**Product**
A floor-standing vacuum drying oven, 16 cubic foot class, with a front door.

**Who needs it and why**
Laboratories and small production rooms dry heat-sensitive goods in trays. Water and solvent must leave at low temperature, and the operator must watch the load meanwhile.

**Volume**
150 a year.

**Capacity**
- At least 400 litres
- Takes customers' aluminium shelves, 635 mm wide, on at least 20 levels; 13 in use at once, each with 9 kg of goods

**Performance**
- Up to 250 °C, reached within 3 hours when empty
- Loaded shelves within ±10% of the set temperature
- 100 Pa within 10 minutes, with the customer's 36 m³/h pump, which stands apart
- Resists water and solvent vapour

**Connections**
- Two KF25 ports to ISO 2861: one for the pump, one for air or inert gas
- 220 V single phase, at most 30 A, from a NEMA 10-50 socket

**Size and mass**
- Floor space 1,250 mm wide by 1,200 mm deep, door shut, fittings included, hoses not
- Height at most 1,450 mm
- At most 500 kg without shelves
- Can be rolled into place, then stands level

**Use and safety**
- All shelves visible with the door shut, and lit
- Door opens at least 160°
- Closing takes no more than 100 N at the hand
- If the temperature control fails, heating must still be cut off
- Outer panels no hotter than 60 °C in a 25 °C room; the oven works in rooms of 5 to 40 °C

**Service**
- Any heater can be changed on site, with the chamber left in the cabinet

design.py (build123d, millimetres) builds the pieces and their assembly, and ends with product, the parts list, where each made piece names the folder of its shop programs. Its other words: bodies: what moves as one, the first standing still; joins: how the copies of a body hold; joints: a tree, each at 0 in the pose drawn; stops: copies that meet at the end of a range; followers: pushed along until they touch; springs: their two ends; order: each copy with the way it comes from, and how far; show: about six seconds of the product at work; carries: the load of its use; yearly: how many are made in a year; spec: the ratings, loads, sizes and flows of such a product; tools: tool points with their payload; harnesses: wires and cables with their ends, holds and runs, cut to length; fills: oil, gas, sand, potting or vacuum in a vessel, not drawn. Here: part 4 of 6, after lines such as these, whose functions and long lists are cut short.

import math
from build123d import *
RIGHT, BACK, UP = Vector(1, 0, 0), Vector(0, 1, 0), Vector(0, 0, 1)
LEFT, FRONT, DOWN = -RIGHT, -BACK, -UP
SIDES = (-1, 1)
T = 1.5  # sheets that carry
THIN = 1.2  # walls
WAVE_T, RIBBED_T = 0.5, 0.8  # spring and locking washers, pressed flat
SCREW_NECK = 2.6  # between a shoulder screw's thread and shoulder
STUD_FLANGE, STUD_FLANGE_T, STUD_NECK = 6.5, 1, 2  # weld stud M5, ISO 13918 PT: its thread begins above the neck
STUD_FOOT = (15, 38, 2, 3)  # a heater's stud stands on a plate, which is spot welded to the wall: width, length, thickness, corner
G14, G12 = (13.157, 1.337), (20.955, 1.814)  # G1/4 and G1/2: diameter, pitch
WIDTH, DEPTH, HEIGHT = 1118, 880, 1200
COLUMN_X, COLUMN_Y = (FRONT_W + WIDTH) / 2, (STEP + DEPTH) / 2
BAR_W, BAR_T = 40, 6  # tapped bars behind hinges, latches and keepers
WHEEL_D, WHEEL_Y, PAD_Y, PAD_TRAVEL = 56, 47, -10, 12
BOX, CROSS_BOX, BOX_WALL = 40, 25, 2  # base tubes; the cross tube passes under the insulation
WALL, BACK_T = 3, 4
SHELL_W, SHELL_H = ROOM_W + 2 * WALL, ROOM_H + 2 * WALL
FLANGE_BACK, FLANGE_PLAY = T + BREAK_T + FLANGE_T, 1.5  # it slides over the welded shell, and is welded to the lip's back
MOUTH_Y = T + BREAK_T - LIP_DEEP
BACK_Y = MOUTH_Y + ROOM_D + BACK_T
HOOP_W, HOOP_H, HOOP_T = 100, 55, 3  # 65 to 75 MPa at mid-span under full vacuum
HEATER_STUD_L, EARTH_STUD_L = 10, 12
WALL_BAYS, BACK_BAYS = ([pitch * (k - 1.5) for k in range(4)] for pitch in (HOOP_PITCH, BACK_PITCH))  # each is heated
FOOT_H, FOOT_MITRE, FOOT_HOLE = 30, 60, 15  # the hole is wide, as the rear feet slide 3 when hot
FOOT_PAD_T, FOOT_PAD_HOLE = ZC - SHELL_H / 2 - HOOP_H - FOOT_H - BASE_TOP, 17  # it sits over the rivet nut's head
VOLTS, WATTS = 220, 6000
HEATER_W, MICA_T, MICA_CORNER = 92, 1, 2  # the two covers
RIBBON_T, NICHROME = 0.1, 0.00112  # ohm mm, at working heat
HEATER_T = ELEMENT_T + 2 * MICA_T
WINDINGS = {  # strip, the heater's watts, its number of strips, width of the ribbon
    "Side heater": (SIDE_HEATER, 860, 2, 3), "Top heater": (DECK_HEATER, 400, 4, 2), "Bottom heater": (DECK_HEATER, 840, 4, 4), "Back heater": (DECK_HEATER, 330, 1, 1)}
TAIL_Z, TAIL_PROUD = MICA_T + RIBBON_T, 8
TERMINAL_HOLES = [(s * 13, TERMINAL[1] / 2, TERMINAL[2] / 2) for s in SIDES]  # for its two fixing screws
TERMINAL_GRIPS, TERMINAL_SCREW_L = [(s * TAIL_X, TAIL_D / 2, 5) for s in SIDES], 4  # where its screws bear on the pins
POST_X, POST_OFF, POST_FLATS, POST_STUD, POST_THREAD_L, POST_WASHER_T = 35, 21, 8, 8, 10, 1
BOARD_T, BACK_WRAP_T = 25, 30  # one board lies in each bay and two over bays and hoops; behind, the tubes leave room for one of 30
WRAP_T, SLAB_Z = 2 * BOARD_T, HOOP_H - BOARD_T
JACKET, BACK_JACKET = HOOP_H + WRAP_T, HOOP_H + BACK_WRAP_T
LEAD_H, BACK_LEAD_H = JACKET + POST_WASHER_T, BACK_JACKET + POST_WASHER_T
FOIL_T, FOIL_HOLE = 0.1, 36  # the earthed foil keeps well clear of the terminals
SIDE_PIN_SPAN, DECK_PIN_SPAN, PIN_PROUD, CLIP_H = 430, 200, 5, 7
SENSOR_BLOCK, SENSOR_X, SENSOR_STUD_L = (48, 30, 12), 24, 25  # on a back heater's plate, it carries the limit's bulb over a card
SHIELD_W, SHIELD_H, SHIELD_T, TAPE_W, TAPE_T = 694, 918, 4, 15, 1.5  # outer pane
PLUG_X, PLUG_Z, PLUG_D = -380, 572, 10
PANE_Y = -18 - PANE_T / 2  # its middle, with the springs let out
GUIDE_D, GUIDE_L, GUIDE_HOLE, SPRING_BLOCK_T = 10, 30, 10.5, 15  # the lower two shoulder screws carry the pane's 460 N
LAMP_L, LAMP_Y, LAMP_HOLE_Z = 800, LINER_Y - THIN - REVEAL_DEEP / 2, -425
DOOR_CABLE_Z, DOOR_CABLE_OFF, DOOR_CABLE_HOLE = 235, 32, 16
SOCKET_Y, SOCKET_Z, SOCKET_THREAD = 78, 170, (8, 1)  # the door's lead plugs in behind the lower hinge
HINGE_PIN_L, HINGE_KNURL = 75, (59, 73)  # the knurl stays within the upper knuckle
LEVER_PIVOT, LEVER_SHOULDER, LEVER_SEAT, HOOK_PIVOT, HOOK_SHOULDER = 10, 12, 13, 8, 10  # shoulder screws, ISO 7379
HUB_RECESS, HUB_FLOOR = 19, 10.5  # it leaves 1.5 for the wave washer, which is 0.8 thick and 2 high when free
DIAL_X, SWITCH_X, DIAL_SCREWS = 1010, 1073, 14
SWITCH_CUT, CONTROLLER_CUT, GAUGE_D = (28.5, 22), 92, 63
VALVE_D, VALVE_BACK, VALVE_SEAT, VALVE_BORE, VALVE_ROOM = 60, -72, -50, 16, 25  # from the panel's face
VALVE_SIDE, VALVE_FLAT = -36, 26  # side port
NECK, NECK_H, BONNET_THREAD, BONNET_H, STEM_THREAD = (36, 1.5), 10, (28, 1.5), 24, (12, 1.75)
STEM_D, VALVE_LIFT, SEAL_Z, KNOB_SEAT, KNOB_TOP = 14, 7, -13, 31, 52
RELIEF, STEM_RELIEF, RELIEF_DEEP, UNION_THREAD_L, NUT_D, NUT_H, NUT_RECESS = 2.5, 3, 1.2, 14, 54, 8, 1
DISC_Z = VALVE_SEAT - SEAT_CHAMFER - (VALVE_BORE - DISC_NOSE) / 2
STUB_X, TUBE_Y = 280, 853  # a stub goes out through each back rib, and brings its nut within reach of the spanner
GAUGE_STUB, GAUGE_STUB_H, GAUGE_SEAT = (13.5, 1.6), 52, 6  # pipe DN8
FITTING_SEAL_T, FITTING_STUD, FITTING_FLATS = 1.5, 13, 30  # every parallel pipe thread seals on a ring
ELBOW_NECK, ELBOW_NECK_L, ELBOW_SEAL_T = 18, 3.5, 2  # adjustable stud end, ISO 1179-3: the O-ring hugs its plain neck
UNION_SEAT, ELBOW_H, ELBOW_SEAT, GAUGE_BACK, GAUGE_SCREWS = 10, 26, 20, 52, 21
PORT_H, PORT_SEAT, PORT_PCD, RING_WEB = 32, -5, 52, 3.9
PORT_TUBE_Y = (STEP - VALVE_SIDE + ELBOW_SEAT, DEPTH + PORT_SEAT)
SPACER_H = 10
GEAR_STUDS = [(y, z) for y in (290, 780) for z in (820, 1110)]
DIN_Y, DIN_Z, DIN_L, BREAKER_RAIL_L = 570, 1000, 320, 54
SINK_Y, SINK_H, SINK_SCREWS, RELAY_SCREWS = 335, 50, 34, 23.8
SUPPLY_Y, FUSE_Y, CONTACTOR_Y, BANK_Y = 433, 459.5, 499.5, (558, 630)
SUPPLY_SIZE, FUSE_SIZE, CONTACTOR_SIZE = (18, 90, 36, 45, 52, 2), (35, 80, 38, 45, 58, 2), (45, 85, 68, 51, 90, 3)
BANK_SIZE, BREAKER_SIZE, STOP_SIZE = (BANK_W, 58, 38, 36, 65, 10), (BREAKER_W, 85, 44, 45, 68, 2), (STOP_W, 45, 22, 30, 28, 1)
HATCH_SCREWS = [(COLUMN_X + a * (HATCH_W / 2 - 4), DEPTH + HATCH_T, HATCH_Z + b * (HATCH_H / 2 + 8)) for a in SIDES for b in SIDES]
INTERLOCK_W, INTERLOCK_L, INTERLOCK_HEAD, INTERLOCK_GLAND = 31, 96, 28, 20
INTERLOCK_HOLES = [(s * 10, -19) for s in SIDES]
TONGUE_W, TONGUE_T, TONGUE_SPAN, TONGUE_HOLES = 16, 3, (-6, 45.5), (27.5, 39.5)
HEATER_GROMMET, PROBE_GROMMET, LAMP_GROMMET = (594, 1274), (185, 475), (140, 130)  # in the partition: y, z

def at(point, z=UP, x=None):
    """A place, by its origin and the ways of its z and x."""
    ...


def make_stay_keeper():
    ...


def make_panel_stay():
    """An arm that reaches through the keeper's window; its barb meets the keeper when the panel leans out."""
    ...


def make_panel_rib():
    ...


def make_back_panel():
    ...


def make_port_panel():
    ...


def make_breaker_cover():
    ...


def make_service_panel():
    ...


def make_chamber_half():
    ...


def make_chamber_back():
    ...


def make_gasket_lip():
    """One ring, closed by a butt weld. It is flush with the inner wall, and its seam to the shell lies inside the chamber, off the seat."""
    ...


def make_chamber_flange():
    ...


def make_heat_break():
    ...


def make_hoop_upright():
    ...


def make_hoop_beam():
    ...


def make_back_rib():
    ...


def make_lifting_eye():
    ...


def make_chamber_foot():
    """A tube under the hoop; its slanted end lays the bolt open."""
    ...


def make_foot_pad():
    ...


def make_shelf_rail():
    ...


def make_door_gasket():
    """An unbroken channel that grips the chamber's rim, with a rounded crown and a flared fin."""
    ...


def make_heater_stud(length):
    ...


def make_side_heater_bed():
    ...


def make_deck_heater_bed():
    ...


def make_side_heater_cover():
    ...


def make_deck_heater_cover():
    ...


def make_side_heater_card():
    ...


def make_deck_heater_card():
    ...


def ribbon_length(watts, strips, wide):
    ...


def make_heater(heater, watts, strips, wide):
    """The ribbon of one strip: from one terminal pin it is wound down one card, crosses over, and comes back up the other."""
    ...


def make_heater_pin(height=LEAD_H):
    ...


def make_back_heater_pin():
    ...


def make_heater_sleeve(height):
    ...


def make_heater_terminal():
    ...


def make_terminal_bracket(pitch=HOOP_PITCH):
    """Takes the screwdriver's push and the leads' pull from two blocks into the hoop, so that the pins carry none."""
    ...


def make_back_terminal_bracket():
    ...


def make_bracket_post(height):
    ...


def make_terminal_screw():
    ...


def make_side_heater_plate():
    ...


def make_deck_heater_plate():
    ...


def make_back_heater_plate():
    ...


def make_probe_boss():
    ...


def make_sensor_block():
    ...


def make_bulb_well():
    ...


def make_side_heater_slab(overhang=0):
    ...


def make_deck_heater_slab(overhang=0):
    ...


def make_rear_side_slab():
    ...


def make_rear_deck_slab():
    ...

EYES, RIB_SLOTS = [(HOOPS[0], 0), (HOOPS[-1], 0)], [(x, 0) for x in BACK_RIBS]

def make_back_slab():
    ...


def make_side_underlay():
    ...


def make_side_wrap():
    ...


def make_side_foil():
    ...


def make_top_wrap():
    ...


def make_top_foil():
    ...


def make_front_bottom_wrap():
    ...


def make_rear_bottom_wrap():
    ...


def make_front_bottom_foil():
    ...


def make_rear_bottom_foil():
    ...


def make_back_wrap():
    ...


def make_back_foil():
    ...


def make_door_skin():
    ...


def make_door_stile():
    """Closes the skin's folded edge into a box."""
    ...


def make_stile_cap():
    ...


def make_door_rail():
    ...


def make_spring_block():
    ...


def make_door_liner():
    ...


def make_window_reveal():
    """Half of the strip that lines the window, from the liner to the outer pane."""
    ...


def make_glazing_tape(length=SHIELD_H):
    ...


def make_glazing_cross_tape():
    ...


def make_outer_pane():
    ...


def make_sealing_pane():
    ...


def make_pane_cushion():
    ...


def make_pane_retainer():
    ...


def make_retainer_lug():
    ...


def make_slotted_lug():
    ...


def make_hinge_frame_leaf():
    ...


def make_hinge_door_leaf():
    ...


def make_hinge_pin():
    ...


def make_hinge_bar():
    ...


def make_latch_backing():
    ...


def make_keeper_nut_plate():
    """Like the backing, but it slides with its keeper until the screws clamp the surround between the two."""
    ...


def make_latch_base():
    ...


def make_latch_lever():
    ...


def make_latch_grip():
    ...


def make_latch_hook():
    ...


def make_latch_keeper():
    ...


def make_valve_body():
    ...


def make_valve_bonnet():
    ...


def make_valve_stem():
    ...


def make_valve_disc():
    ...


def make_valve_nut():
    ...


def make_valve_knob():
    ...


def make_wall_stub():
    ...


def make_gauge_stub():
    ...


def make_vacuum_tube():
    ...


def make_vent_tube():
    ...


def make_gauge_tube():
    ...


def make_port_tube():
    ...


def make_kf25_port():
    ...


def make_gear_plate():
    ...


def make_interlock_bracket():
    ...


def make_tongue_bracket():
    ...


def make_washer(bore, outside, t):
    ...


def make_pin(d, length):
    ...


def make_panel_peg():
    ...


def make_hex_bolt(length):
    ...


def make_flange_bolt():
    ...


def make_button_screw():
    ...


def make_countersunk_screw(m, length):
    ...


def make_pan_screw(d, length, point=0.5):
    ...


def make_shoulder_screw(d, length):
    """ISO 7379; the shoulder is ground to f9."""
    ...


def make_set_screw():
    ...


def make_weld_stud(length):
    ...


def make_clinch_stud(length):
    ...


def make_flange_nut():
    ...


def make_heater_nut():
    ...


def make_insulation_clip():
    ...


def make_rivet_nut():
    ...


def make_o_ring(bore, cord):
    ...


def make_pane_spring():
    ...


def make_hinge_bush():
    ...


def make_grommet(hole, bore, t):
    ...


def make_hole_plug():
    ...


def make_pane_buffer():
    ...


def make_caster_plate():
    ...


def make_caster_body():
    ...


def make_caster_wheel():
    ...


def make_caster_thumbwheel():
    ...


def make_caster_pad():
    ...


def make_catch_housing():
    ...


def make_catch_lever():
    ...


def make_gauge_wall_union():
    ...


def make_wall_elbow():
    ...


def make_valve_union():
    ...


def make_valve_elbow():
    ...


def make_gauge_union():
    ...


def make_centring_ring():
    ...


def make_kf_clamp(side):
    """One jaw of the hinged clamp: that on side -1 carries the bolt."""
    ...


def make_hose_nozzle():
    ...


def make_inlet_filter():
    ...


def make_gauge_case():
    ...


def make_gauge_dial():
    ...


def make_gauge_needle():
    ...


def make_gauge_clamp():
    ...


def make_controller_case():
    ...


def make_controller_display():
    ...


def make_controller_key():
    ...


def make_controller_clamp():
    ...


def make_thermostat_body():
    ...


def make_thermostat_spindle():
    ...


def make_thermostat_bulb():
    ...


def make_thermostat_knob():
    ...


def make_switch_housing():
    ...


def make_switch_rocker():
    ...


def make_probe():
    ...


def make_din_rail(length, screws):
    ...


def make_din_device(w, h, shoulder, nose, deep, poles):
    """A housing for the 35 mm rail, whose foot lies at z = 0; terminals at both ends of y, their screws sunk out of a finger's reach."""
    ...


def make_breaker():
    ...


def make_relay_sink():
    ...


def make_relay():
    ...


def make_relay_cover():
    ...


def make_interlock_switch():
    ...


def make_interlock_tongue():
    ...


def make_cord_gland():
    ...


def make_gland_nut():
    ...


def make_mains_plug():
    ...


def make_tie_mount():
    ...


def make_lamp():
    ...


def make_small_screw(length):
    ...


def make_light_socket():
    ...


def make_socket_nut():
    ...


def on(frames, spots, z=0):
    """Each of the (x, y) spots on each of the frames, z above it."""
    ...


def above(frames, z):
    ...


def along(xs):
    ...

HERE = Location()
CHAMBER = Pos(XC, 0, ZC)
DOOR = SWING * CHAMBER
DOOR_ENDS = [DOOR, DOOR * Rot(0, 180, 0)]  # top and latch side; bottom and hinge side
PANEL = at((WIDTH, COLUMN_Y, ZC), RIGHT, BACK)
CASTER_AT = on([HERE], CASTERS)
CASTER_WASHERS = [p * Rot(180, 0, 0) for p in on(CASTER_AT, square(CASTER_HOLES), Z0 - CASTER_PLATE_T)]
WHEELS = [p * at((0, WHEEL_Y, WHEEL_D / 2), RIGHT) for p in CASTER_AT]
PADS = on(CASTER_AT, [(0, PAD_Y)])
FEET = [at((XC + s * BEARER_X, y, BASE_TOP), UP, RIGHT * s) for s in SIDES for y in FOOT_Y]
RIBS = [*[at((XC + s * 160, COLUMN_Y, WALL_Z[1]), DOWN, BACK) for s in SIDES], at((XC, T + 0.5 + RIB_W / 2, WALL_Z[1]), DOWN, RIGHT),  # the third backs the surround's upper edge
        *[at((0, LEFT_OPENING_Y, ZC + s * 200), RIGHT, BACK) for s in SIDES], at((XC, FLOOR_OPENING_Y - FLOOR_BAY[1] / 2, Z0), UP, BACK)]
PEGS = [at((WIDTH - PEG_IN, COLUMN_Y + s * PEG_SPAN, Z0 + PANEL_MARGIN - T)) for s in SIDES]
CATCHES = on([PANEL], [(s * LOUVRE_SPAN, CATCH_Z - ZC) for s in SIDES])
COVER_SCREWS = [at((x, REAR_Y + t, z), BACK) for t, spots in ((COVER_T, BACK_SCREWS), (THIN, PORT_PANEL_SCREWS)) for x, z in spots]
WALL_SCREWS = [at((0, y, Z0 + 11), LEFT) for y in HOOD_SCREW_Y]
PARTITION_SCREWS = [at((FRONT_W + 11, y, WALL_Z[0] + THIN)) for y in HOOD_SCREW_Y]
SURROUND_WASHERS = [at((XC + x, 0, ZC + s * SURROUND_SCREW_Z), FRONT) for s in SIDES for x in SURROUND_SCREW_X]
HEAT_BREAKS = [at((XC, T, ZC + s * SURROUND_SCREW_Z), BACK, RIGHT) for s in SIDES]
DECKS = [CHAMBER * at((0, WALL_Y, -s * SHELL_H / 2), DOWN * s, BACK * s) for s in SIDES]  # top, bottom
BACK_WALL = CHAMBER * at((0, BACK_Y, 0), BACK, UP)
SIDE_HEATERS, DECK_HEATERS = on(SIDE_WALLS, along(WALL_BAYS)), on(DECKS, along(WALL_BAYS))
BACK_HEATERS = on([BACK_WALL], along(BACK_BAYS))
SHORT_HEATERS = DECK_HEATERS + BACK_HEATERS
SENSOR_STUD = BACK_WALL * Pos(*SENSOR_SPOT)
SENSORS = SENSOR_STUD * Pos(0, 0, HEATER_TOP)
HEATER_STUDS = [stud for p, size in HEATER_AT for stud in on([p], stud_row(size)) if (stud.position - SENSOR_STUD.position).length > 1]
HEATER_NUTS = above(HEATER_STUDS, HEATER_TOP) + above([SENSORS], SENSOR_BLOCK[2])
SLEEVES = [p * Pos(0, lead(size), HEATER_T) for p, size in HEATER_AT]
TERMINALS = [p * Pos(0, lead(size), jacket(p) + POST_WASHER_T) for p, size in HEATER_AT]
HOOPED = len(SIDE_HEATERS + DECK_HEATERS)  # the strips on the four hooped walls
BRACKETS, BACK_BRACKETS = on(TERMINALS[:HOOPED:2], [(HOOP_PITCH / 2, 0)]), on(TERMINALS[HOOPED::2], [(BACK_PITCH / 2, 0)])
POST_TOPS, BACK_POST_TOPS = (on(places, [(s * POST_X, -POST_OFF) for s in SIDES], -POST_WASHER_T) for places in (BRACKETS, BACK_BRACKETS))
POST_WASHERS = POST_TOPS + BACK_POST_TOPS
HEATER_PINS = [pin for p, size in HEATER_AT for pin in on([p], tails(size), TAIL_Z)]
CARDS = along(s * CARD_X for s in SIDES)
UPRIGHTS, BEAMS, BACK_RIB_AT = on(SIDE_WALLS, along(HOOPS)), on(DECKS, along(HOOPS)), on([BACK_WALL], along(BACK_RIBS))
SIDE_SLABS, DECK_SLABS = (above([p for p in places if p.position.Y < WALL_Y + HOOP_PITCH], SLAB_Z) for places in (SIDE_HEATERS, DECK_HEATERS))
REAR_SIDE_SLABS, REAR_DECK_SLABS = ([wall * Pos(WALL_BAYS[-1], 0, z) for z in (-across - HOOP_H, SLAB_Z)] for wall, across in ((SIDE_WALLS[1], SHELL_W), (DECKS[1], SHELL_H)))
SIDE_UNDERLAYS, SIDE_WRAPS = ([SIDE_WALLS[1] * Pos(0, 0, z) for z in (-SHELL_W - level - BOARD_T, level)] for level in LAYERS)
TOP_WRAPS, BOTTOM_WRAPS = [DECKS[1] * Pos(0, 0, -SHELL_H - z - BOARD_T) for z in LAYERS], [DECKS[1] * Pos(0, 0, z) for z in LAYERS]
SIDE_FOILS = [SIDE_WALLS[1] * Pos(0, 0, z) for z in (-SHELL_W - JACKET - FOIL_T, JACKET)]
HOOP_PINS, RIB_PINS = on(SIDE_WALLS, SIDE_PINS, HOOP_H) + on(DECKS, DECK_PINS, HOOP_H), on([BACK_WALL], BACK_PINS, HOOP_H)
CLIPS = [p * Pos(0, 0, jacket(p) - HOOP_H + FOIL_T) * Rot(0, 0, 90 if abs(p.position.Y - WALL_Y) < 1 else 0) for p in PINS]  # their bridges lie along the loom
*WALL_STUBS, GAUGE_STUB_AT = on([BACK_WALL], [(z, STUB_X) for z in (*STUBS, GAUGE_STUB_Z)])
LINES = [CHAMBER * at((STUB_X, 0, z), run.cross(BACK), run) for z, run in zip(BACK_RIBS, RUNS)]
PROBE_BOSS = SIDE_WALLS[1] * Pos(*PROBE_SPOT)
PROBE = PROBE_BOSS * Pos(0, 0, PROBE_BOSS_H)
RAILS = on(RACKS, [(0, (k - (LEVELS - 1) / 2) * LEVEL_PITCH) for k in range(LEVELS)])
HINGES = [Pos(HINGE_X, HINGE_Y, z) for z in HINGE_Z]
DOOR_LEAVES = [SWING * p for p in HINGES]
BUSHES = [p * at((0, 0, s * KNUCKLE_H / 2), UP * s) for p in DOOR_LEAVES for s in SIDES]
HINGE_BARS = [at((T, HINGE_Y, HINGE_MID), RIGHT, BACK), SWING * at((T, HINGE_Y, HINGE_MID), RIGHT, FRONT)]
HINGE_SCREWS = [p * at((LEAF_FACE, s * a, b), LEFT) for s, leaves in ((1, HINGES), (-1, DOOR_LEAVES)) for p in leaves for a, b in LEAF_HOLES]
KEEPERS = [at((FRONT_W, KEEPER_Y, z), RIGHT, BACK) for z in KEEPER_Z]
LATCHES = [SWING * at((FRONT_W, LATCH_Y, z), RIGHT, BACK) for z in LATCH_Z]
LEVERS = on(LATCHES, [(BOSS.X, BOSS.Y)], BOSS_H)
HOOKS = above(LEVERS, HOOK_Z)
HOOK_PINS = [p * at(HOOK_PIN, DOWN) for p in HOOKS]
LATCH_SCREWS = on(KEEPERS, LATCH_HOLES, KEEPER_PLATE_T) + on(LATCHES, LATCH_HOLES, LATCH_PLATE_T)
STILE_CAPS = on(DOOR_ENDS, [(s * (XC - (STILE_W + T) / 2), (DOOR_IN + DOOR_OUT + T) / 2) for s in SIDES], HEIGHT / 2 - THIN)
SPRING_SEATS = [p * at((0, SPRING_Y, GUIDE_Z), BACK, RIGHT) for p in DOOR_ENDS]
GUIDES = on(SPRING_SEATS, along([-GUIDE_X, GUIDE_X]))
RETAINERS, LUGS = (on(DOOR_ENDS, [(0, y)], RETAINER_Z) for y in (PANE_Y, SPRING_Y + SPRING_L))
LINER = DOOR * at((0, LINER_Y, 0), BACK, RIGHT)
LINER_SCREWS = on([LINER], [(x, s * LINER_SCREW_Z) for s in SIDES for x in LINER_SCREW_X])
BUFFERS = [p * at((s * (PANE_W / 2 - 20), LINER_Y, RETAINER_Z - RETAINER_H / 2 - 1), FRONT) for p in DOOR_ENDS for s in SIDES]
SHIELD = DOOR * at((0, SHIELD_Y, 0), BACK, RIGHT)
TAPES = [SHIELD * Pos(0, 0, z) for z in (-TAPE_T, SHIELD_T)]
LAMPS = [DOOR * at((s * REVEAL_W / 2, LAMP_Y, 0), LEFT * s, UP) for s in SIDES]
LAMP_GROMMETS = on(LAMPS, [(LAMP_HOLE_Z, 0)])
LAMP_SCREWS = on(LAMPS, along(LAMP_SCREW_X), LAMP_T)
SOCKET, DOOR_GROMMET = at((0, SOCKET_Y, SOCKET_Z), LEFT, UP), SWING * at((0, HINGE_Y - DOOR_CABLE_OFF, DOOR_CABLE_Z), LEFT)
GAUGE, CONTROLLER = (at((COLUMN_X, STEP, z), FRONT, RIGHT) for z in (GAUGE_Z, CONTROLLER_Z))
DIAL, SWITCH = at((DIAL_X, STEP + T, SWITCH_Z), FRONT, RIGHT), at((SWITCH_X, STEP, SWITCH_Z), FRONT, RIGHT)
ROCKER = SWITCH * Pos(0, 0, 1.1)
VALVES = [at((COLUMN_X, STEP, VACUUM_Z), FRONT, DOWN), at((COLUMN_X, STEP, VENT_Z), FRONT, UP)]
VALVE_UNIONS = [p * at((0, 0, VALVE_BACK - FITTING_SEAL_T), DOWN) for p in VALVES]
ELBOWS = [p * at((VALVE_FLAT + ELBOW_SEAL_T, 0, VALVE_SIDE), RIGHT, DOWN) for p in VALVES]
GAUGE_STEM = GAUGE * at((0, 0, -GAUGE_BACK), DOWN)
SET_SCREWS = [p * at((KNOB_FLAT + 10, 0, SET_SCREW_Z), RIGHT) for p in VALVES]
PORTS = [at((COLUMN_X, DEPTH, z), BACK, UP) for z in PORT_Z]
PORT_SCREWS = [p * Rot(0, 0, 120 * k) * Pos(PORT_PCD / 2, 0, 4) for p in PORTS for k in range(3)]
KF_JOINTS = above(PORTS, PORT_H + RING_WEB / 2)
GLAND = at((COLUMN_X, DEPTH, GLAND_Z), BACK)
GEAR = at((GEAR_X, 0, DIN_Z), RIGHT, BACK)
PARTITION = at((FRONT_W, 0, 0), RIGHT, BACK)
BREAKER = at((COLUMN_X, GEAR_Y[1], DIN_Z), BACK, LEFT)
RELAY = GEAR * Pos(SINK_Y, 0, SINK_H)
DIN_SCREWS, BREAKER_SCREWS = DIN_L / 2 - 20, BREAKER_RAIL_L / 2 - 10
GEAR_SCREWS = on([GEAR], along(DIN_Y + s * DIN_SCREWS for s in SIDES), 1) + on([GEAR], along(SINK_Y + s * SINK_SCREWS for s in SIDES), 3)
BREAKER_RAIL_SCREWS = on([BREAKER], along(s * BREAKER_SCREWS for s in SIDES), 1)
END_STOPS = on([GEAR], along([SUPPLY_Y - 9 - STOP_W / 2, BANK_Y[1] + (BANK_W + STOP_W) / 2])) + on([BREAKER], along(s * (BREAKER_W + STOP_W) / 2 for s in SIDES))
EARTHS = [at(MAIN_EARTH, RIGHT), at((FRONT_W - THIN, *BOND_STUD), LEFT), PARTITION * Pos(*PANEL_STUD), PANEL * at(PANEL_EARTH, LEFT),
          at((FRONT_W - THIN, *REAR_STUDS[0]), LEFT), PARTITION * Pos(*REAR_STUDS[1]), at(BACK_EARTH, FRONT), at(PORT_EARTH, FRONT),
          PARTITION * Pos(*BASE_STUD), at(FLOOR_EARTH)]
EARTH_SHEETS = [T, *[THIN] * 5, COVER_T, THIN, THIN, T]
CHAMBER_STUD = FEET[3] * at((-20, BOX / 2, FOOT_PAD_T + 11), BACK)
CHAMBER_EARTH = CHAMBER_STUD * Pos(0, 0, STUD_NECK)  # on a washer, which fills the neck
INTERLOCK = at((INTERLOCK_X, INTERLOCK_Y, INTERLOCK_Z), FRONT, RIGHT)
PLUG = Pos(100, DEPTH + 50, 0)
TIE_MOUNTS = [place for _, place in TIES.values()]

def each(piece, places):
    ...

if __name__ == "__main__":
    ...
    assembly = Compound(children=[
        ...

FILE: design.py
        *each(make_panel_rib(), RIBS),  # Panel rib
        *each(make_pan_screw(4.2, 9.5, 3.4), WALL_SCREWS + PARTITION_SCREWS),  # Hood screw
        HERE * make_back_panel(),  # Back panel-1
        HERE * make_port_panel(),  # Port panel-1
        *each(make_pan_screw(4.2, 9.5, 3.4), COVER_SCREWS),  # Cover screw
        HERE * make_breaker_cover(),  # Breaker cover-1
        *each(make_pan_screw(4.2, 9.5, 3.4), [at(p, BACK) for p in HATCH_SCREWS]),  # Breaker cover screw
        PANEL * make_service_panel(),  # Service panel-1
        *each(make_panel_peg(), PEGS),  # Panel peg
        Pos(0, COLUMN_Y) * make_panel_stay(),  # Panel stay-1
        Pos(0, COLUMN_Y) * make_stay_keeper(),  # Stay keeper-1
        *each(make_catch_housing(), CATCHES),  # Catch housing
        *each(make_catch_lever(), CATCHES),  # Catch lever
        *each(make_caster_plate(), CASTER_AT),  # Caster plate
        *each(make_caster_body(), CASTER_AT),  # Caster body
        *each(make_caster_wheel(), WHEELS),  # Caster wheel
        *each(make_caster_thumbwheel(), PADS),  # Caster thumbwheel
        *each(make_caster_pad(), PADS),  # Caster pad
        *each(make_washer(8.4, 13, RIBBED_T), CASTER_WASHERS),  # Caster washer
        *each(make_hex_bolt(16), above(CASTER_WASHERS, RIBBED_T)),  # Caster bolt

        *each(make_chamber_half(), [CHAMBER, CHAMBER * Rot(0, 180, 0)]),  # Chamber half
        CHAMBER * at((0, BACK_Y, 0), FRONT, RIGHT) * make_chamber_back(),  # Chamber back-1
        CHAMBER * Pos(0, MOUTH_Y, 0) * make_gasket_lip(),  # Gasket lip-1
        CHAMBER * at((0, FLANGE_BACK, 0), FRONT, RIGHT) * make_chamber_flange(),  # Chamber flange-1
        *each(make_hoop_upright(), UPRIGHTS),  # Hoop upright
        *each(make_hoop_beam(), BEAMS),  # Hoop beam
        *each(make_back_rib(), BACK_RIB_AT),  # Back rib
        *each(make_lifting_eye(), on(DECKS[:1], EYES, HOOP_H)),  # Lifting eye

        *each(make_chamber_foot(), above(FEET, FOOT_PAD_T + FOOT_H / 2)),  # Chamber foot
        *each(make_foot_pad(), FEET),  # Foot pad
        *each(make_rivet_nut(), FEET),  # Rivet nut
        *each(make_washer(8.4, 23, 4), above(FEET, FOOT_PAD_T + BOX_WALL)),  # Foot washer
        *each(make_hex_bolt(35), above(FEET, FOOT_PAD_T + BOX_WALL + 4)),  # Foot bolt
        *each(make_heat_break(), HEAT_BREAKS),  # Heat break
        *each(make_washer(6.4, 12, WAVE_T), SURROUND_WASHERS),  # Surround washer
        *each(make_button_screw(), above(SURROUND_WASHERS, WAVE_T)),  # Surround screw
        CHAMBER * at((0, 0, 0), FRONT, RIGHT) * make_door_gasket(),  # Door gasket-1
        *each(make_shelf_rail(), RAILS),  # Shelf rail
        *each(make_wall_stub(), above(WALL_STUBS, -BACK_T)),  # Wall stub
        *each(make_wall_elbow(), [p * at((0, TUBE_Y, 0), BACK, UP) for p in LINES[:2]]),  # Wall elbow
        GAUGE_STUB_AT * Pos(0, 0, -BACK_T) * make_gauge_stub(),  # Gauge stub-1
        GAUGE_STUB_AT * Pos(0, 0, GAUGE_STUB_H) * make_gauge_wall_union(),  # Gauge wall union-1
        SENSOR_STUD * make_heater_stud(SENSOR_STUD_L),  # Sensor stud-1
        SENSORS * make_sensor_block(),  # Sensor block-1
        PROBE_BOSS * make_probe_boss(),  # Probe boss-1
        PROBE * make_probe(),  # Temperature probe-1
        SENSORS * Pos(-SENSOR_X, 0, 1) * make_bulb_well(),  # Bulb well-1

        *each(make_side_heater_bed(), SIDE_HEATERS),  # Side heater bed
        *each(make_deck_heater_bed(), SHORT_HEATERS),  # Deck heater bed
        *each(make_side_heater_card(), on(SIDE_HEATERS, CARDS, TAIL_Z)),  # Side heater card
        *each(make_deck_heater_card(), on(SHORT_HEATERS, CARDS, TAIL_Z)),  # Deck heater card
        *each(make_heater(*WINDINGS["Side heater"]), above(SIDE_HEATERS, MICA_T)),  # Side heater
        *each(make_heater(*WINDINGS["Top heater"]), on(DECKS[:1], along(WALL_BAYS), MICA_T)),  # Top heater
        *each(make_heater(*WINDINGS["Bottom heater"]), on(DECKS[1:], along(WALL_BAYS), MICA_T)),  # Bottom heater
        *each(make_heater(*WINDINGS["Back heater"]), above(BACK_HEATERS, MICA_T)),  # Back heater
        *each(make_heater_pin(), HEATER_PINS[:2 * HOOPED]),  # Heater pin
        *each(make_back_heater_pin(), HEATER_PINS[2 * HOOPED:]),  # Back heater pin
        *each(make_side_heater_cover(), above(SIDE_HEATERS, HEATER_T - MICA_T)),  # Side heater cover
        *each(make_deck_heater_cover(), above(SHORT_HEATERS, HEATER_T - MICA_T)),  # Deck heater cover
        *each(make_heater_sleeve(LEAD_H), SLEEVES[:HOOPED]),  # Heater sleeve
        *each(make_heater_sleeve(BACK_LEAD_H), SLEEVES[HOOPED:]),  # Back heater sleeve
        *each(make_heater_terminal(), TERMINALS),  # Heater terminal
        *each(make_terminal_screw(), [p * at(grip, BACK) for p in TERMINALS for grip in TERMINAL_GRIPS]),  # Terminal screw
        *each(make_small_screw(19), [p * at(hole, BACK) for p in TERMINALS for hole in TERMINAL_HOLES]),  # Block screw
        *each(make_terminal_bracket(), BRACKETS),  # Terminal bracket
        *each(make_back_terminal_bracket(), BACK_BRACKETS),  # Back terminal bracket
        *each(make_bracket_post(WRAP_T), above(POST_TOPS, -WRAP_T)),  # Bracket post
        *each(make_bracket_post(BACK_WRAP_T), above(BACK_POST_TOPS, -BACK_WRAP_T)),  # Back bracket post
        *each(make_washer(5.3, 10, POST_WASHER_T), POST_WASHERS),  # Post washer
        *each(make_flange_bolt(), above(POST_WASHERS, POST_WASHER_T + T)),  # Post bolt
        *each(make_side_heater_plate(), above(SIDE_HEATERS, HEATER_T)),  # Side heater plate
        *each(make_deck_heater_plate(), above(DECK_HEATERS, HEATER_T)),  # Deck heater plate
        *each(make_back_heater_plate(), above(BACK_HEATERS, HEATER_T)),  # Back heater plate
        *each(make_heater_stud(HEATER_STUD_L), HEATER_STUDS),  # Heater stud
        *each(make_heater_nut(), HEATER_NUTS),  # Heater nut
        *each(make_side_heater_slab(), SIDE_SLABS),  # Side heater slab
        *each(make_rear_side_slab(), REAR_SIDE_SLABS),  # Rear side slab
        *each(make_deck_heater_slab(), DECK_SLABS),  # Deck heater slab
        *each(make_rear_deck_slab(), REAR_DECK_SLABS),  # Rear deck slab
        BACK_WALL * Pos(0, 0, SLAB_Z) * make_back_slab(),  # Back slab-1
        *each(make_side_underlay(), SIDE_UNDERLAYS),  # Side underlay
        *each(make_side_wrap(), SIDE_WRAPS),  # Side wrap
        *each(make_top_wrap(), TOP_WRAPS),  # Top wrap
        *each(make_front_bottom_wrap(), BOTTOM_WRAPS),  # Front bottom wrap
        *each(make_rear_bottom_wrap(), BOTTOM_WRAPS),  # Rear bottom wrap
        BACK_WALL * Pos(0, 0, HOOP_H) * make_back_wrap(),  # Back wrap-1
        *each(make_side_foil(), SIDE_FOILS),  # Side foil
        DECKS[1] * Pos(0, 0, -SHELL_H - JACKET - FOIL_T) * make_top_foil(),  # Top foil-1
        DECKS[1] * Pos(0, 0, JACKET) * make_front_bottom_foil(),  # Front bottom foil-1
        DECKS[1] * Pos(0, 0, JACKET) * make_rear_bottom_foil(),  # Rear bottom foil-1
        BACK_WALL * Pos(0, 0, BACK_JACKET) * make_back_foil(),  # Back foil-1
        *each(make_pin(3, WRAP_T + PIN_PROUD), HOOP_PINS),  # Insulation pin
        *each(make_pin(3, BACK_WRAP_T + PIN_PROUD), RIB_PINS),  # Back insulation pin
        *each(make_insulation_clip(), CLIPS),  # Insulation clip

        DOOR * make_door_skin(),  # Door skin-1
        *each(make_door_stile(), DOOR_ENDS),  # Door stile
        *each(make_stile_cap(), STILE_CAPS),  # Stile cap
        *each(make_door_rail(), DOOR_ENDS),  # Door rail
        *each(make_spring_block(), above(SPRING_SEATS, -SPRING_BLOCK_T)),  # Spring block
        DOOR * make_door_liner(),  # Door liner-1
        *each(make_window_reveal(), [DOOR * Pos(0, LAMP_Y, 0) * Rot(0, 0, a) for a in (180, 0)]),  # Window reveal
        *each(make_pan_screw(4.2, 9.5, 3.4), LINER_SCREWS),  # Liner screw
        *each(make_hole_plug(), on([LINER], [(PLUG_X, s * PLUG_Z) for s in SIDES])),  # Hole plug
        *each(make_glazing_tape(), on(TAPES, along(s * (SHIELD_W - TAPE_W) / 2 for s in SIDES))),  # Glazing tape
        *each(make_glazing_cross_tape(), on([p * Rot(0, 0, 90) for p in TAPES], along(s * (SHIELD_H - TAPE_W) / 2 for s in SIDES))),  # Glazing cross tape
        SHIELD * make_outer_pane(),  # Outer pane-1
        *each(make_lamp(), LAMPS),  # LED bar
        *each(make_small_screw(9.5), LAMP_SCREWS),  # Lamp screw
        *each(make_grommet(8, 5, THIN), LAMP_GROMMETS),  # Lamp grommet
        DOOR_GROMMET * make_grommet(DOOR_CABLE_HOLE, 12, T),  # Door grommet-1
        SOCKET * make_light_socket(),  # Light socket-1
        SOCKET * at((0, 0, -T), DOWN) * make_socket_nut(),  # Socket nut-1
        *each(make_pane_buffer(), BUFFERS),  # Pane buffer
        DOOR * Pos(0, PANE_Y, 0) * make_sealing_pane(),  # Sealing pane-1
        *each(make_pane_cushion(), RETAINERS),  # Pane cushion
        *each(make_pane_retainer(), RETAINERS),  # Pane retainer
        LUGS[0] * make_slotted_lug(),  # Slotted lug-1
        LUGS[1] * make_retainer_lug(),  # Retainer lug-1
        *each(make_pane_spring(), GUIDES),  # Pane spring
        *each(make_shoulder_screw(GUIDE_D, GUIDE_L), GUIDES),  # Pane guide screw
        *each(make_hinge_frame_leaf(), HINGES),  # Hinge frame leaf
        *each(make_hinge_door_leaf(), DOOR_LEAVES),  # Hinge door leaf
        *each(make_hinge_bush(), BUSHES),  # Hinge bush
        *each(make_hinge_pin(), above(HINGES, -HINGE_PIN_L / 2)),  # Hinge pin
        *each(make_hinge_bar(), HINGE_BARS),  # Hinge bar
        *each(make_countersunk_screw(6, 16), HINGE_SCREWS),  # Hinge screw
        *each(make_latch_keeper(), KEEPERS),  # Latch keeper
        *each(make_latch_base(), LATCHES),  # Latch base
        *each(make_keeper_nut_plate(), above(KEEPERS, -T - BAR_T)),  # Keeper nut plate
        *each(make_latch_backing(), above(LATCHES, -T - BAR_T)),  # Latch backing
        *each(make_countersunk_screw(5, 16), LATCH_SCREWS),  # Latch screw
        *each(make_latch_lever(), LEVERS),  # Latch lever
        *each(make_latch_grip(), LEVERS),  # Latch grip
        *each(make_washer(10.5, 18, LEVER_SHOULDER - HUB_FLOOR), above(LEVERS, HUB_FLOOR)),  # Lever wave washer
        *each(make_shoulder_screw(LEVER_PIVOT, LEVER_SHOULDER), LEVERS),  # Lever pivot screw
        *each(make_latch_hook(), HOOKS),  # Latch hook
        *each(make_shoulder_screw(HOOK_PIVOT, HOOK_SHOULDER), HOOK_PINS),  # Hook pivot screw

        *each(make_valve_body(), VALVES),  # Valve body
        *each(make_valve_bonnet(), VALVES),  # Valve bonnet
        *each(make_valve_stem(), VALVES),  # Valve stem
        *each(make_valve_disc(), above(VALVES, DISC_Z)),  # Valve disc
        *each(make_pan_screw(4, 12), [p * at((0, 0, DISC_Z), DOWN) for p in VALVES]),  # Disc screw
        *each(make_o_ring(21.5, 2), above(VALVES, SEAL_Z)),  # Bonnet seal
        *each(make_o_ring(10.5, 2), above(VALVES, SEAL_Z)),  # Stem seal
        *each(make_valve_nut(), VALVES),  # Valve nut
        VALVES[0] * make_valve_knob(),  # Vacuum knob-1
        VALVES[1] * make_valve_knob(),  # Vent knob-1
        *each(make_set_screw(), SET_SCREWS),  # Knob set screw
        *each(make_valve_union(), VALVE_UNIONS),  # Valve union
        *each(make_valve_elbow(), ELBOWS),  # Valve elbow
        *each(make_o_ring(21, 2), above(VALVE_UNIONS, -FITTING_SEAL_T / 2)),  # Fitting seal
        *each(make_washer(26, FITTING_FLATS, FITTING_SEAL_T), above(VALVE_UNIONS, -FITTING_SEAL_T)),  # Fitting support ring
        *each(make_o_ring(17.86, 2.62), above(ELBOWS, -ELBOW_SEAL_T / 2)),  # Elbow seal
        *each(make_washer(24, 28, ELBOW_SEAL_T), above(ELBOWS, -ELBOW_SEAL_T)),  # Elbow support ring
        LINES[0] * make_vacuum_tube(),  # Vacuum tube-1
        LINES[1] * make_vent_tube(),  # Vent tube-1
        *each(make_port_tube(), above(PORTS, PORT_TUBE_Y[0] - DEPTH)),  # Port tube
        *each(make_kf25_port(), PORTS),  # KF25 port
        *each(make_pan_screw(4.2, 9.5, 3.4), PORT_SCREWS),  # Port screw
        *each(make_centring_ring(), KF_JOINTS),  # Centring ring
        *each(make_o_ring(28, 5), KF_JOINTS),  # Centring seal
        *each(make_kf_clamp(-1), KF_JOINTS),  # KF clamp
        *each(make_kf_clamp(1), KF_JOINTS),  # KF clamp jaw
        PORTS[0] * Pos(0, 0, PORT_H + RING_WEB) * make_hose_nozzle(),  # Hose nozzle-1
        PORTS[1] * Pos(0, 0, PORT_H + RING_WEB) * make_inlet_filter(),  # Inlet filter-1
        GAUGE * make_gauge_case(),  # Gauge case-1
        GAUGE * make_gauge_dial(),  # Gauge dial-1
        GAUGE * make_gauge_needle(),  # Gauge needle-1
        GAUGE * Pos(0, 0, 3.5) * make_pin(GAUGE_D - 2, 2),  # Gauge window-1
        GAUGE * make_gauge_clamp(),  # Gauge clamp-1
        *each(make_pan_screw(4, 6), [GAUGE * at((s * GAUGE_SCREWS, 0, -26 - T), DOWN) for s in SIDES]),  # Gauge screw
        GAUGE_STEM * make_washer(5.2, 11, FITTING_SEAL_T),  # Gauge sealing ring-1
        GAUGE_STEM * Pos(0, 0, FITTING_SEAL_T) * make_gauge_union(),  # Gauge union-1
        LINES[2] * make_gauge_tube(),  # Gauge tube-1

        CONTROLLER * make_controller_case(),  # Controller case-1
        CONTROLLER * make_controller_display(),  # Controller display-1
        *each(make_controller_key(), on([CONTROLLER], [(20 * (k - 1.5), -30) for k in range(4)], 6)),  # Controller key
        CONTROLLER * make_controller_clamp(),  # Controller clamp-1
        DIAL * make_thermostat_body(),  # Thermostat body-1
        DIAL * make_thermostat_spindle(),  # Thermostat spindle-1
        DIAL * make_thermostat_bulb(),  # Thermostat bulb-1
        DIAL * make_thermostat_knob(),  # Thermostat knob-1
        *each(make_pan_screw(4, 6), on([DIAL], along([-DIAL_SCREWS, DIAL_SCREWS]), T)),  # Thermostat screw
        SWITCH * make_switch_housing(),  # Switch housing-1
        ROCKER * Rot(0, -8, 0) * make_switch_rocker(),  # Switch rocker-1
        HERE * make_gear_plate(),  # Gear plate-1
        *each(make_clinch_stud(20), on([PARTITION], GEAR_STUDS, -THIN)),  # Gear stud
        *each(make_washer(5.3, 10, SPACER_H), on([PARTITION], GEAR_STUDS)),  # Gear spacer
        *each(make_flange_nut(), on([PARTITION], GEAR_STUDS, SPACER_H + T)),  # Gear nut
        *each(make_clinch_stud(12), [p * Pos(0, 0, -t) for p, t in zip(EARTHS, EARTH_SHEETS)]),  # Earth stud
        CHAMBER_STUD * make_weld_stud(EARTH_STUD_L),  # Chamber earth stud-1
        *each(make_washer(5.3, 10, 1), [CHAMBER_STUD * Pos(0, 0, STUD_FLANGE_T), EARTHS[0]]),  # Earth washer
        *each(make_flange_nut(), above([CHAMBER_EARTH, *EARTHS], 1)),  # Earth nut
        GEAR * Pos(DIN_Y, 0) * make_din_rail(DIN_L, DIN_SCREWS),  # DIN rail-1
        BREAKER * make_din_rail(BREAKER_RAIL_L, BREAKER_SCREWS),  # Breaker rail-1
        *each(make_pan_screw(4.2, 9.5, 3.4), GEAR_SCREWS + BREAKER_RAIL_SCREWS),  # Gear screw
        GEAR * Pos(SUPPLY_Y, 0) * make_din_device(*SUPPLY_SIZE),  # LED supply-1
        GEAR * Pos(FUSE_Y, 0) * make_din_device(*FUSE_SIZE),  # Control fuse-1
        GEAR * Pos(CONTACTOR_Y, 0) * make_din_device(*CONTACTOR_SIZE),  # Contactor-1
        *each(make_din_device(*BANK_SIZE), on([GEAR], along(BANK_Y))),  # Heater fuse block
        *each(make_din_device(*STOP_SIZE), END_STOPS),  # Rail end stop
        BREAKER * make_breaker(),  # Circuit breaker-1
        GEAR * Pos(SINK_Y, 0) * make_relay_sink(),  # Relay heat sink-1
        RELAY * make_relay(),  # Solid state relay-1
        *each(make_pan_screw(4, 10), on([RELAY], [(0, s * RELAY_SCREWS) for s in SIDES], 3)),  # Relay screw
        RELAY * make_relay_cover(),  # Relay cover-1
        INTERLOCK * make_interlock_bracket(),  # Interlock bracket-1
        INTERLOCK * make_interlock_switch(),  # Interlock switch-1
        *each(make_pan_screw(4, 35), on([INTERLOCK], INTERLOCK_HOLES, INTERLOCK_W / 2)),  # Interlock screw
        INTERLOCK * make_tongue_bracket(),  # Tongue bracket-1
        INTERLOCK * make_interlock_tongue(),  # Interlock tongue-1
        *each(make_pan_screw(4, 8), [INTERLOCK * at((x, TONGUE_T / 2, 0), BACK) for x in TONGUE_HOLES]),  # Tongue screw
        GLAND * make_cord_gland(),  # Cord gland-1
        GLAND * Pos(0, 0, -THIN - 6) * make_gland_nut(),  # Gland nut-1
        PARTITION * Pos(*HEATER_GROMMET) * make_grommet(30, 24, THIN),  # Heater grommet-1
        *each(make_grommet(12, 8, THIN), on([PARTITION], [PROBE_GROMMET, LAMP_GROMMET])),  # Partition grommet
        *each(make_tie_mount(), TIE_MOUNTS),  # Tie mount
        PLUG * make_mains_plug(),  # Mains plug-1
    ])


# ======================================================================== product

def copies(name, *numbers):
    """copies("Pin", 3): Pin-1 to Pin-3; copies("Pin", 4, 6): Pin-4 to Pin-6."""
    first, last = numbers if len(numbers) == 2 else (1, numbers[0])
    return [f"{name}-{k}" for k in range(first, last + 1)]


def nth(k, *names):
    return [f"{name}-{k}" for name in names]


def point(place, x=0, y=0, z=0):
    return (place * Pos(x, y, z)).position


def heading(place, way=UP):
    return point(place, *way) - place.position


def thread(male, size, start, end):
    return {"male": male, "d": size[0], "pitch": size[1], "from": start, "to": end}


def upright_thread(male, size, z0, z1):
    return thread(male, size, [0, 0, z0], [0, 0, z1])


def made(material, finish, *names, **more):
    return {name: {"folder": name.lower().replace(" ", "_"), "material": material, "finish": finish, **more} for name in names}


def bought(what, material, finish, grams, *threads, **more):
    return {"bought": what, "material": material, "finish": finish, "grams": grams, **({"threads": list(threads)} if threads else {}), **more}


def standard(what, *names, **more):
    return {name: {"bought": what, **more} for name in names}


STAINLESS, WHITE = "stainless steel 304", "#eef1f5 paint"
A2 = {"material": STAINLESS, "finish": "stainless"}
CASTER = "levelling caster, plate 90 x 90, wheel 56, 250 kg"
CATCH = "flush lever catch 28 x 80, snap-in"
GAUGE_UNIT = "vacuum gauge 63, 0 to 30 inHg, oil filled, panel mount, G1/4 back entry"
CONTROLLER_UNIT = "PID temperature controller 96 x 96 with LCD, timer, ramp and alarm relay, 220 V 5 W, 12 V output for SSR"
THERMOSTAT = "capillary limit thermostat 50-350 C, 16 A, stainless bulb 5 x 65, tube 1500"  # the spare 140 of tube lie in a loop that is not drawn
SWITCH_UNIT = "lit rocker switch 32 x 26, cut-out 28.5 x 22, 2-pole, 16 A, 230 V"
RING_UNIT = "KF25 centring ring, ISO 2861, stainless with O-ring 28 x 5 of FKM"
CLAMP_UNIT = "KF clamp KF20/25, hinged, wing screw"
GLAND_UNIT = "cable gland M25 x 1.5 with locknut, for cord 13 to 18 mm, nylon"
TERMINAL_UNIT = "porcelain terminal block, 2-pole, 4 mm2, 450 V, 350 C, two fixing holes"
M3, M4, M5, M6, M8, M12 = (3, 0.5), (4, 0.7), (5, 0.8), (6, 1), (8, 1.25), (12, 1.75)


def ribbon_unit(watts, strips, wide):
    length = ribbon_length(watts, strips, wide)
    return bought(f"heating ribbon NiCr 80/20, {wide} x {RIBBON_T}, {length / 1000:.1f} m, {VOLTS // strips} V {watts // strips} W", "nichrome", "stainless",
                  round(0.0083 * length * wide * RIBBON_T, 1), flexible=True)


def stud_unit(length):
    w, h, t, _ = STUD_FOOT
    return bought(f"weld stud M5 x {length} on a base plate {h} x {w} x {t}, stainless A2", STAINLESS, "stainless", round(0.0078 * w * h * t + 0.14 * length, 1),
                  upright_thread(True, M5, t + 1, t + length))


def post_unit(height):
    return bought(f"male-female hexagon standoff M5 x {height} + {POST_STUD}, {POST_FLATS} across flats, stainless", STAINLESS, "stainless", round(0.43 * height),
                  upright_thread(True, M5, 0, -POST_STUD), upright_thread(False, M5, height, height - POST_THREAD_L))


def shoulder_unit(d, length, size, tip, grams):
    return bought(f"shoulder screw {d} x {length}, M{size[0]}, ISO 7379, stainless, thread lock", STAINLESS, "stainless", grams, upright_thread(True, size, -SCREW_NECK, -tip))


PIECES = {
    **made("steel DC01", WHITE, "Floor", "Roof", "Front surround", "Left wall", "Partition", "Control column", "Rear post", "Panel sill", "Panel head", "Panel rib",
           "Head tie", "Roof cleat", "Left hatch", "Partition hatch", "Floor hatch",
           "Back panel", "Port panel", "Service panel", "Door skin", "Door stile", "Stile cap", "Door rail", "Door liner", "Window reveal"),

    **made("mild steel S235", WHITE, "Caster seat", "Base bearer", "Base cross tube", "Base rear tube", "Hinge bar", "Latch backing", "Spring block",
           "Interlock bracket", "Tongue bracket", "Panel stay", "Stay keeper"),
    **made(STAINLESS, "stainless", "Chamber half", "Chamber back", "Gasket lip", "Chamber flange", "Hoop upright", "Hoop beam", "Back rib", "Lifting eye", "Chamber foot",
           "Shelf rail", "Pane retainer", "Retainer lug", "Slotted lug", "Hinge frame leaf", "Hinge door leaf", "Hinge pin", "Latch keeper", "Latch base", "Latch lever", "Latch hook",
           "Wall stub", "Gauge stub", "Vacuum tube", "Vent tube", "Port tube", "Gauge tube", "KF25 port", "Probe boss"),
    **made("aluminium 5052-H32", "aluminium", "Side heater plate", "Deck heater plate", "Back heater plate"),
    **made("aluminium 6061-T6", "aluminium", "Sensor block", "Bulb well"),
    **made("ceramic fibre board", "ceramic fibre board", "Side heater slab", "Deck heater slab", "Rear side slab", "Rear deck slab", "Back slab",
           "Side underlay", "Side wrap", "Top wrap", "Front bottom wrap", "Rear bottom wrap", "Back wrap"),
    **made("aluminium 1050-H14", "aluminium", "Side foil", "Top foil", "Front bottom foil", "Rear bottom foil", "Back foil"),
    **made(STAINLESS, "stainless", "Valve body", threads=[
        upright_thread(True, NECK, 1.5 * NECK[1] - T, NECK_H), upright_thread(False, BONNET_THREAD, NECK_H, -T), upright_thread(False, G12, VALVE_BACK, VALVE_BACK + UNION_THREAD_L),
        thread(False, G12, [VALVE_FLAT, 0, VALVE_SIDE], [VALVE_ROOM / 2, 0, VALVE_SIDE])]),
    **made("phosphor bronze", "chrome", "Valve bonnet", threads=[upright_thread(True, BONNET_THREAD, -1, NECK_H - RELIEF), upright_thread(False, STEM_THREAD, NECK_H, BONNET_H)]),
    **made(STAINLESS, "stainless", "Valve stem", threads=[upright_thread(True, STEM_THREAD, NECK_H - VALVE_LIFT + STEM_RELIEF, KNOB_SEAT)]),
    **made(STAINLESS, "stainless", "Valve nut", threads=[upright_thread(False, NECK, NUT_RECESS, NUT_H)]),
    **made("PTFE", "white plastic", "Valve disc"),
    **made("acetal (POM)", "#b5121b plastic", "Vacuum knob", folder="valve_knob"),
    **made("acetal (POM)", "black plastic", "Vent knob", folder="valve_knob"),
    **made("PC V0", "light grey plastic", "Breaker cover"),
    **made("bakelite", "black plastic", "Latch grip"),
    **made("silicone", "black rubber", "Door gasket", "Pane cushion", "Glazing tape", "Glazing cross tape"),
    **made("GPO-3 laminate", "#9c3a2e plastic", "Foot pad"),
    **made("mica sheet", "#b9b2a0 plastic", "Heat break", *[f"{wall} heater {layer}" for wall in ("Side", "Deck") for layer in ("bed", "card", "cover")]),
    **made("nickel alloy 200", "stainless", "Heater pin", "Back heater pin"),
    **made("spring steel", "zinc steel", "Pane spring"),
    **made("mild steel S235", "zinc steel", "Keeper nut plate"),
    **made("galvanised steel DX51D", "zinc steel", "Gear plate", "Terminal bracket", "Back terminal bracket"),

    **standard("TAPPING 4.2x9.5", "Cover screw", "Hood screw", "Breaker cover screw", "Liner screw", "Port screw", "Gear screw",
               "Roof screw", "Left hatch screw", "Partition hatch screw", "Floor hatch screw"),
    **standard("TAPPING 2.9x19", "Block screw"),
    **standard("TAPPING 2.9x9.5", "Lamp screw"),
    **standard("JACK 5.5x2.1", "Light socket"),
    "Socket nut": bought("panel nut M8 x 1, 11 across, 2 thick, nickel-plated brass", "brass", "chrome", 0.9, upright_thread(False, SOCKET_THREAD, 0, 2)),
    "Caster washer": bought(f"ribbed safety washer S8, 8.4 x 13 x {RIBBED_T}, zinc plated", "spring steel", "zinc steel", 0.5),
    **standard("ISO4017 M8x16", "Caster bolt"),
    **standard("ISO4017 M8x35", "Foot bolt"),
    **standard("DIN137 M6", "Surround washer", material="stainless spring steel 301", finish="stainless"),
    **standard("ISO7089 M5", "Earth washer", "Post washer", **A2),
    **standard("ISO7380 M6x16", "Surround screw", **A2),
    "Lever wave washer": bought("wave spring washer DIN 137 B for M10, 10.5 x 18 x 0.8, free height 2, stainless", "stainless spring steel 301", "stainless", 1.1),
    **standard("ISO10642 M6x16", "Hinge screw", **A2),
    **standard("ISO10642 M5x16", "Latch screw", **A2),
    **standard("ISO7045 M4x12", "Disc screw", **A2),
    **standard("ISO4026 M4x10", "Knob set screw"),
    **standard("ISO7045 M4x10", "Relay screw"),
    **standard("ISO7045 M4x6", "Thermostat screw", "Gauge screw"),
    **standard("ISO7045 M4x35", "Interlock screw"),
    **standard("ISO7045 M4x8", "Tongue screw"),
    **standard("FOOT 16x6", "Pane buffer"),
    "Bonnet seal": {"bought": "ORING 21.5x2", "material": "rubber FKM"},
    "Stem seal": {"bought": "ORING 10.5x2", "material": "rubber FKM"},
    "Fitting seal": {"bought": "ORING 21x2", "material": "rubber FKM"},
    "Elbow seal": {"bought": "ORING 17.86x2.62", "material": "rubber FKM"},
    "Heater nut": bought("nut M5 with captive conical spring washer 15, stainless A2", STAINLESS, "stainless", 2.5, upright_thread(False, M5, 0, 5.5)),
    **dict.fromkeys(["Gear nut", "Earth nut"], bought("serrated flange nut M5, DIN 6923, stainless A2", STAINLESS, "stainless", 2.1, upright_thread(False, M5, 0, 5))),
    "Sensor stud": stud_unit(SENSOR_STUD_L),
    "Heater stud": stud_unit(HEATER_STUD_L),
    "Chamber earth stud": bought(f"weld stud M5 x {EARTH_STUD_L}, ISO 13918 PT, stainless A2", STAINLESS, "stainless", 1.7, upright_thread(True, M5, STUD_NECK, EARTH_STUD_L)),
    **standard("STUD M5x12", "Earth stud"),
    **standard("STUD M5x20", "Gear stud"),
    "Pane guide screw": shoulder_unit(GUIDE_D, GUIDE_L, M8, 13, 33),
    "Hook pivot screw": shoulder_unit(HOOK_PIVOT, HOOK_SHOULDER, M6, 11, 11),
    "Lever pivot screw": shoulder_unit(LEVER_PIVOT, LEVER_SHOULDER, M8, 13, 22),
    "Rivet nut": bought("blind rivet nut M8, flat head, sheet 0.5-3, steel", "zinc steel", "zinc steel", 6.7, upright_thread(False, M8, -6, -16.5)),
    "Foot washer": bought("heavy washer DIN 6340 for M8, 23 x 4, zinc steel", "zinc steel", "zinc steel", 11),
    "Gear spacer": bought("round spacer 5.3 x 10 x 10, zinc steel", "zinc steel", "zinc steel", 4.4),
    "Panel peg": bought("self-clinching pilot pin 6 x 12, stainless", STAINLESS, "stainless", 2.4),
    **{name: bought(f"insulation weld pin 3 x {t + PIN_PROUD}, stainless", STAINLESS, "stainless", round(0.056 * (t + PIN_PROUD), 1))
       for name, t in (("Insulation pin", WRAP_T), ("Back insulation pin", BACK_WRAP_T))},
    "Bracket post": post_unit(WRAP_T),
    "Back bracket post": post_unit(BACK_WRAP_T),
    "Post bolt": bought("hex flange bolt M5 x 10, class 8.8, zinc plated, DIN 6921", "steel, class 8.8", "zinc steel", 4.2, upright_thread(True, M5, -1.6, -10)),
    "Insulation clip": bought("self-locking insulation clip 30 with lacing bridge, stainless", "stainless spring steel 301", "stainless", 3.4),
    "Lamp grommet": bought("silicone grommet for an 8 mm hole, 8 x 5", "silicone", "black rubber", 0.3),
    "Hinge bush": bought("flanged sintered bronze bush 8 x 11 x 12", "sintered bronze", "bronze", 5),
    "Hole plug": bought("hole plug 10, nylon", "PA6", "white plastic", 0.5),
    "Door grommet": bought("silicone grommet for a 16 mm hole, 16 x 12", "silicone", "light grey rubber", 0.9),
    "Partition grommet": bought("silicone grommet for a 12 mm hole, 12 x 8", "silicone", "black rubber", 0.6),
    "Heater grommet": bought("silicone grommet for a 30 mm hole, 30 x 24", "silicone", "black rubber", 2),

    "Caster plate": bought(CASTER, "zinc steel", "zinc steel", 480),
    "Caster body": bought(CASTER, "aluminium A380", "#f0eee8 paint", 520, thread(False, M12, [0, PAD_Y, 22], [0, PAD_Y, 50])),
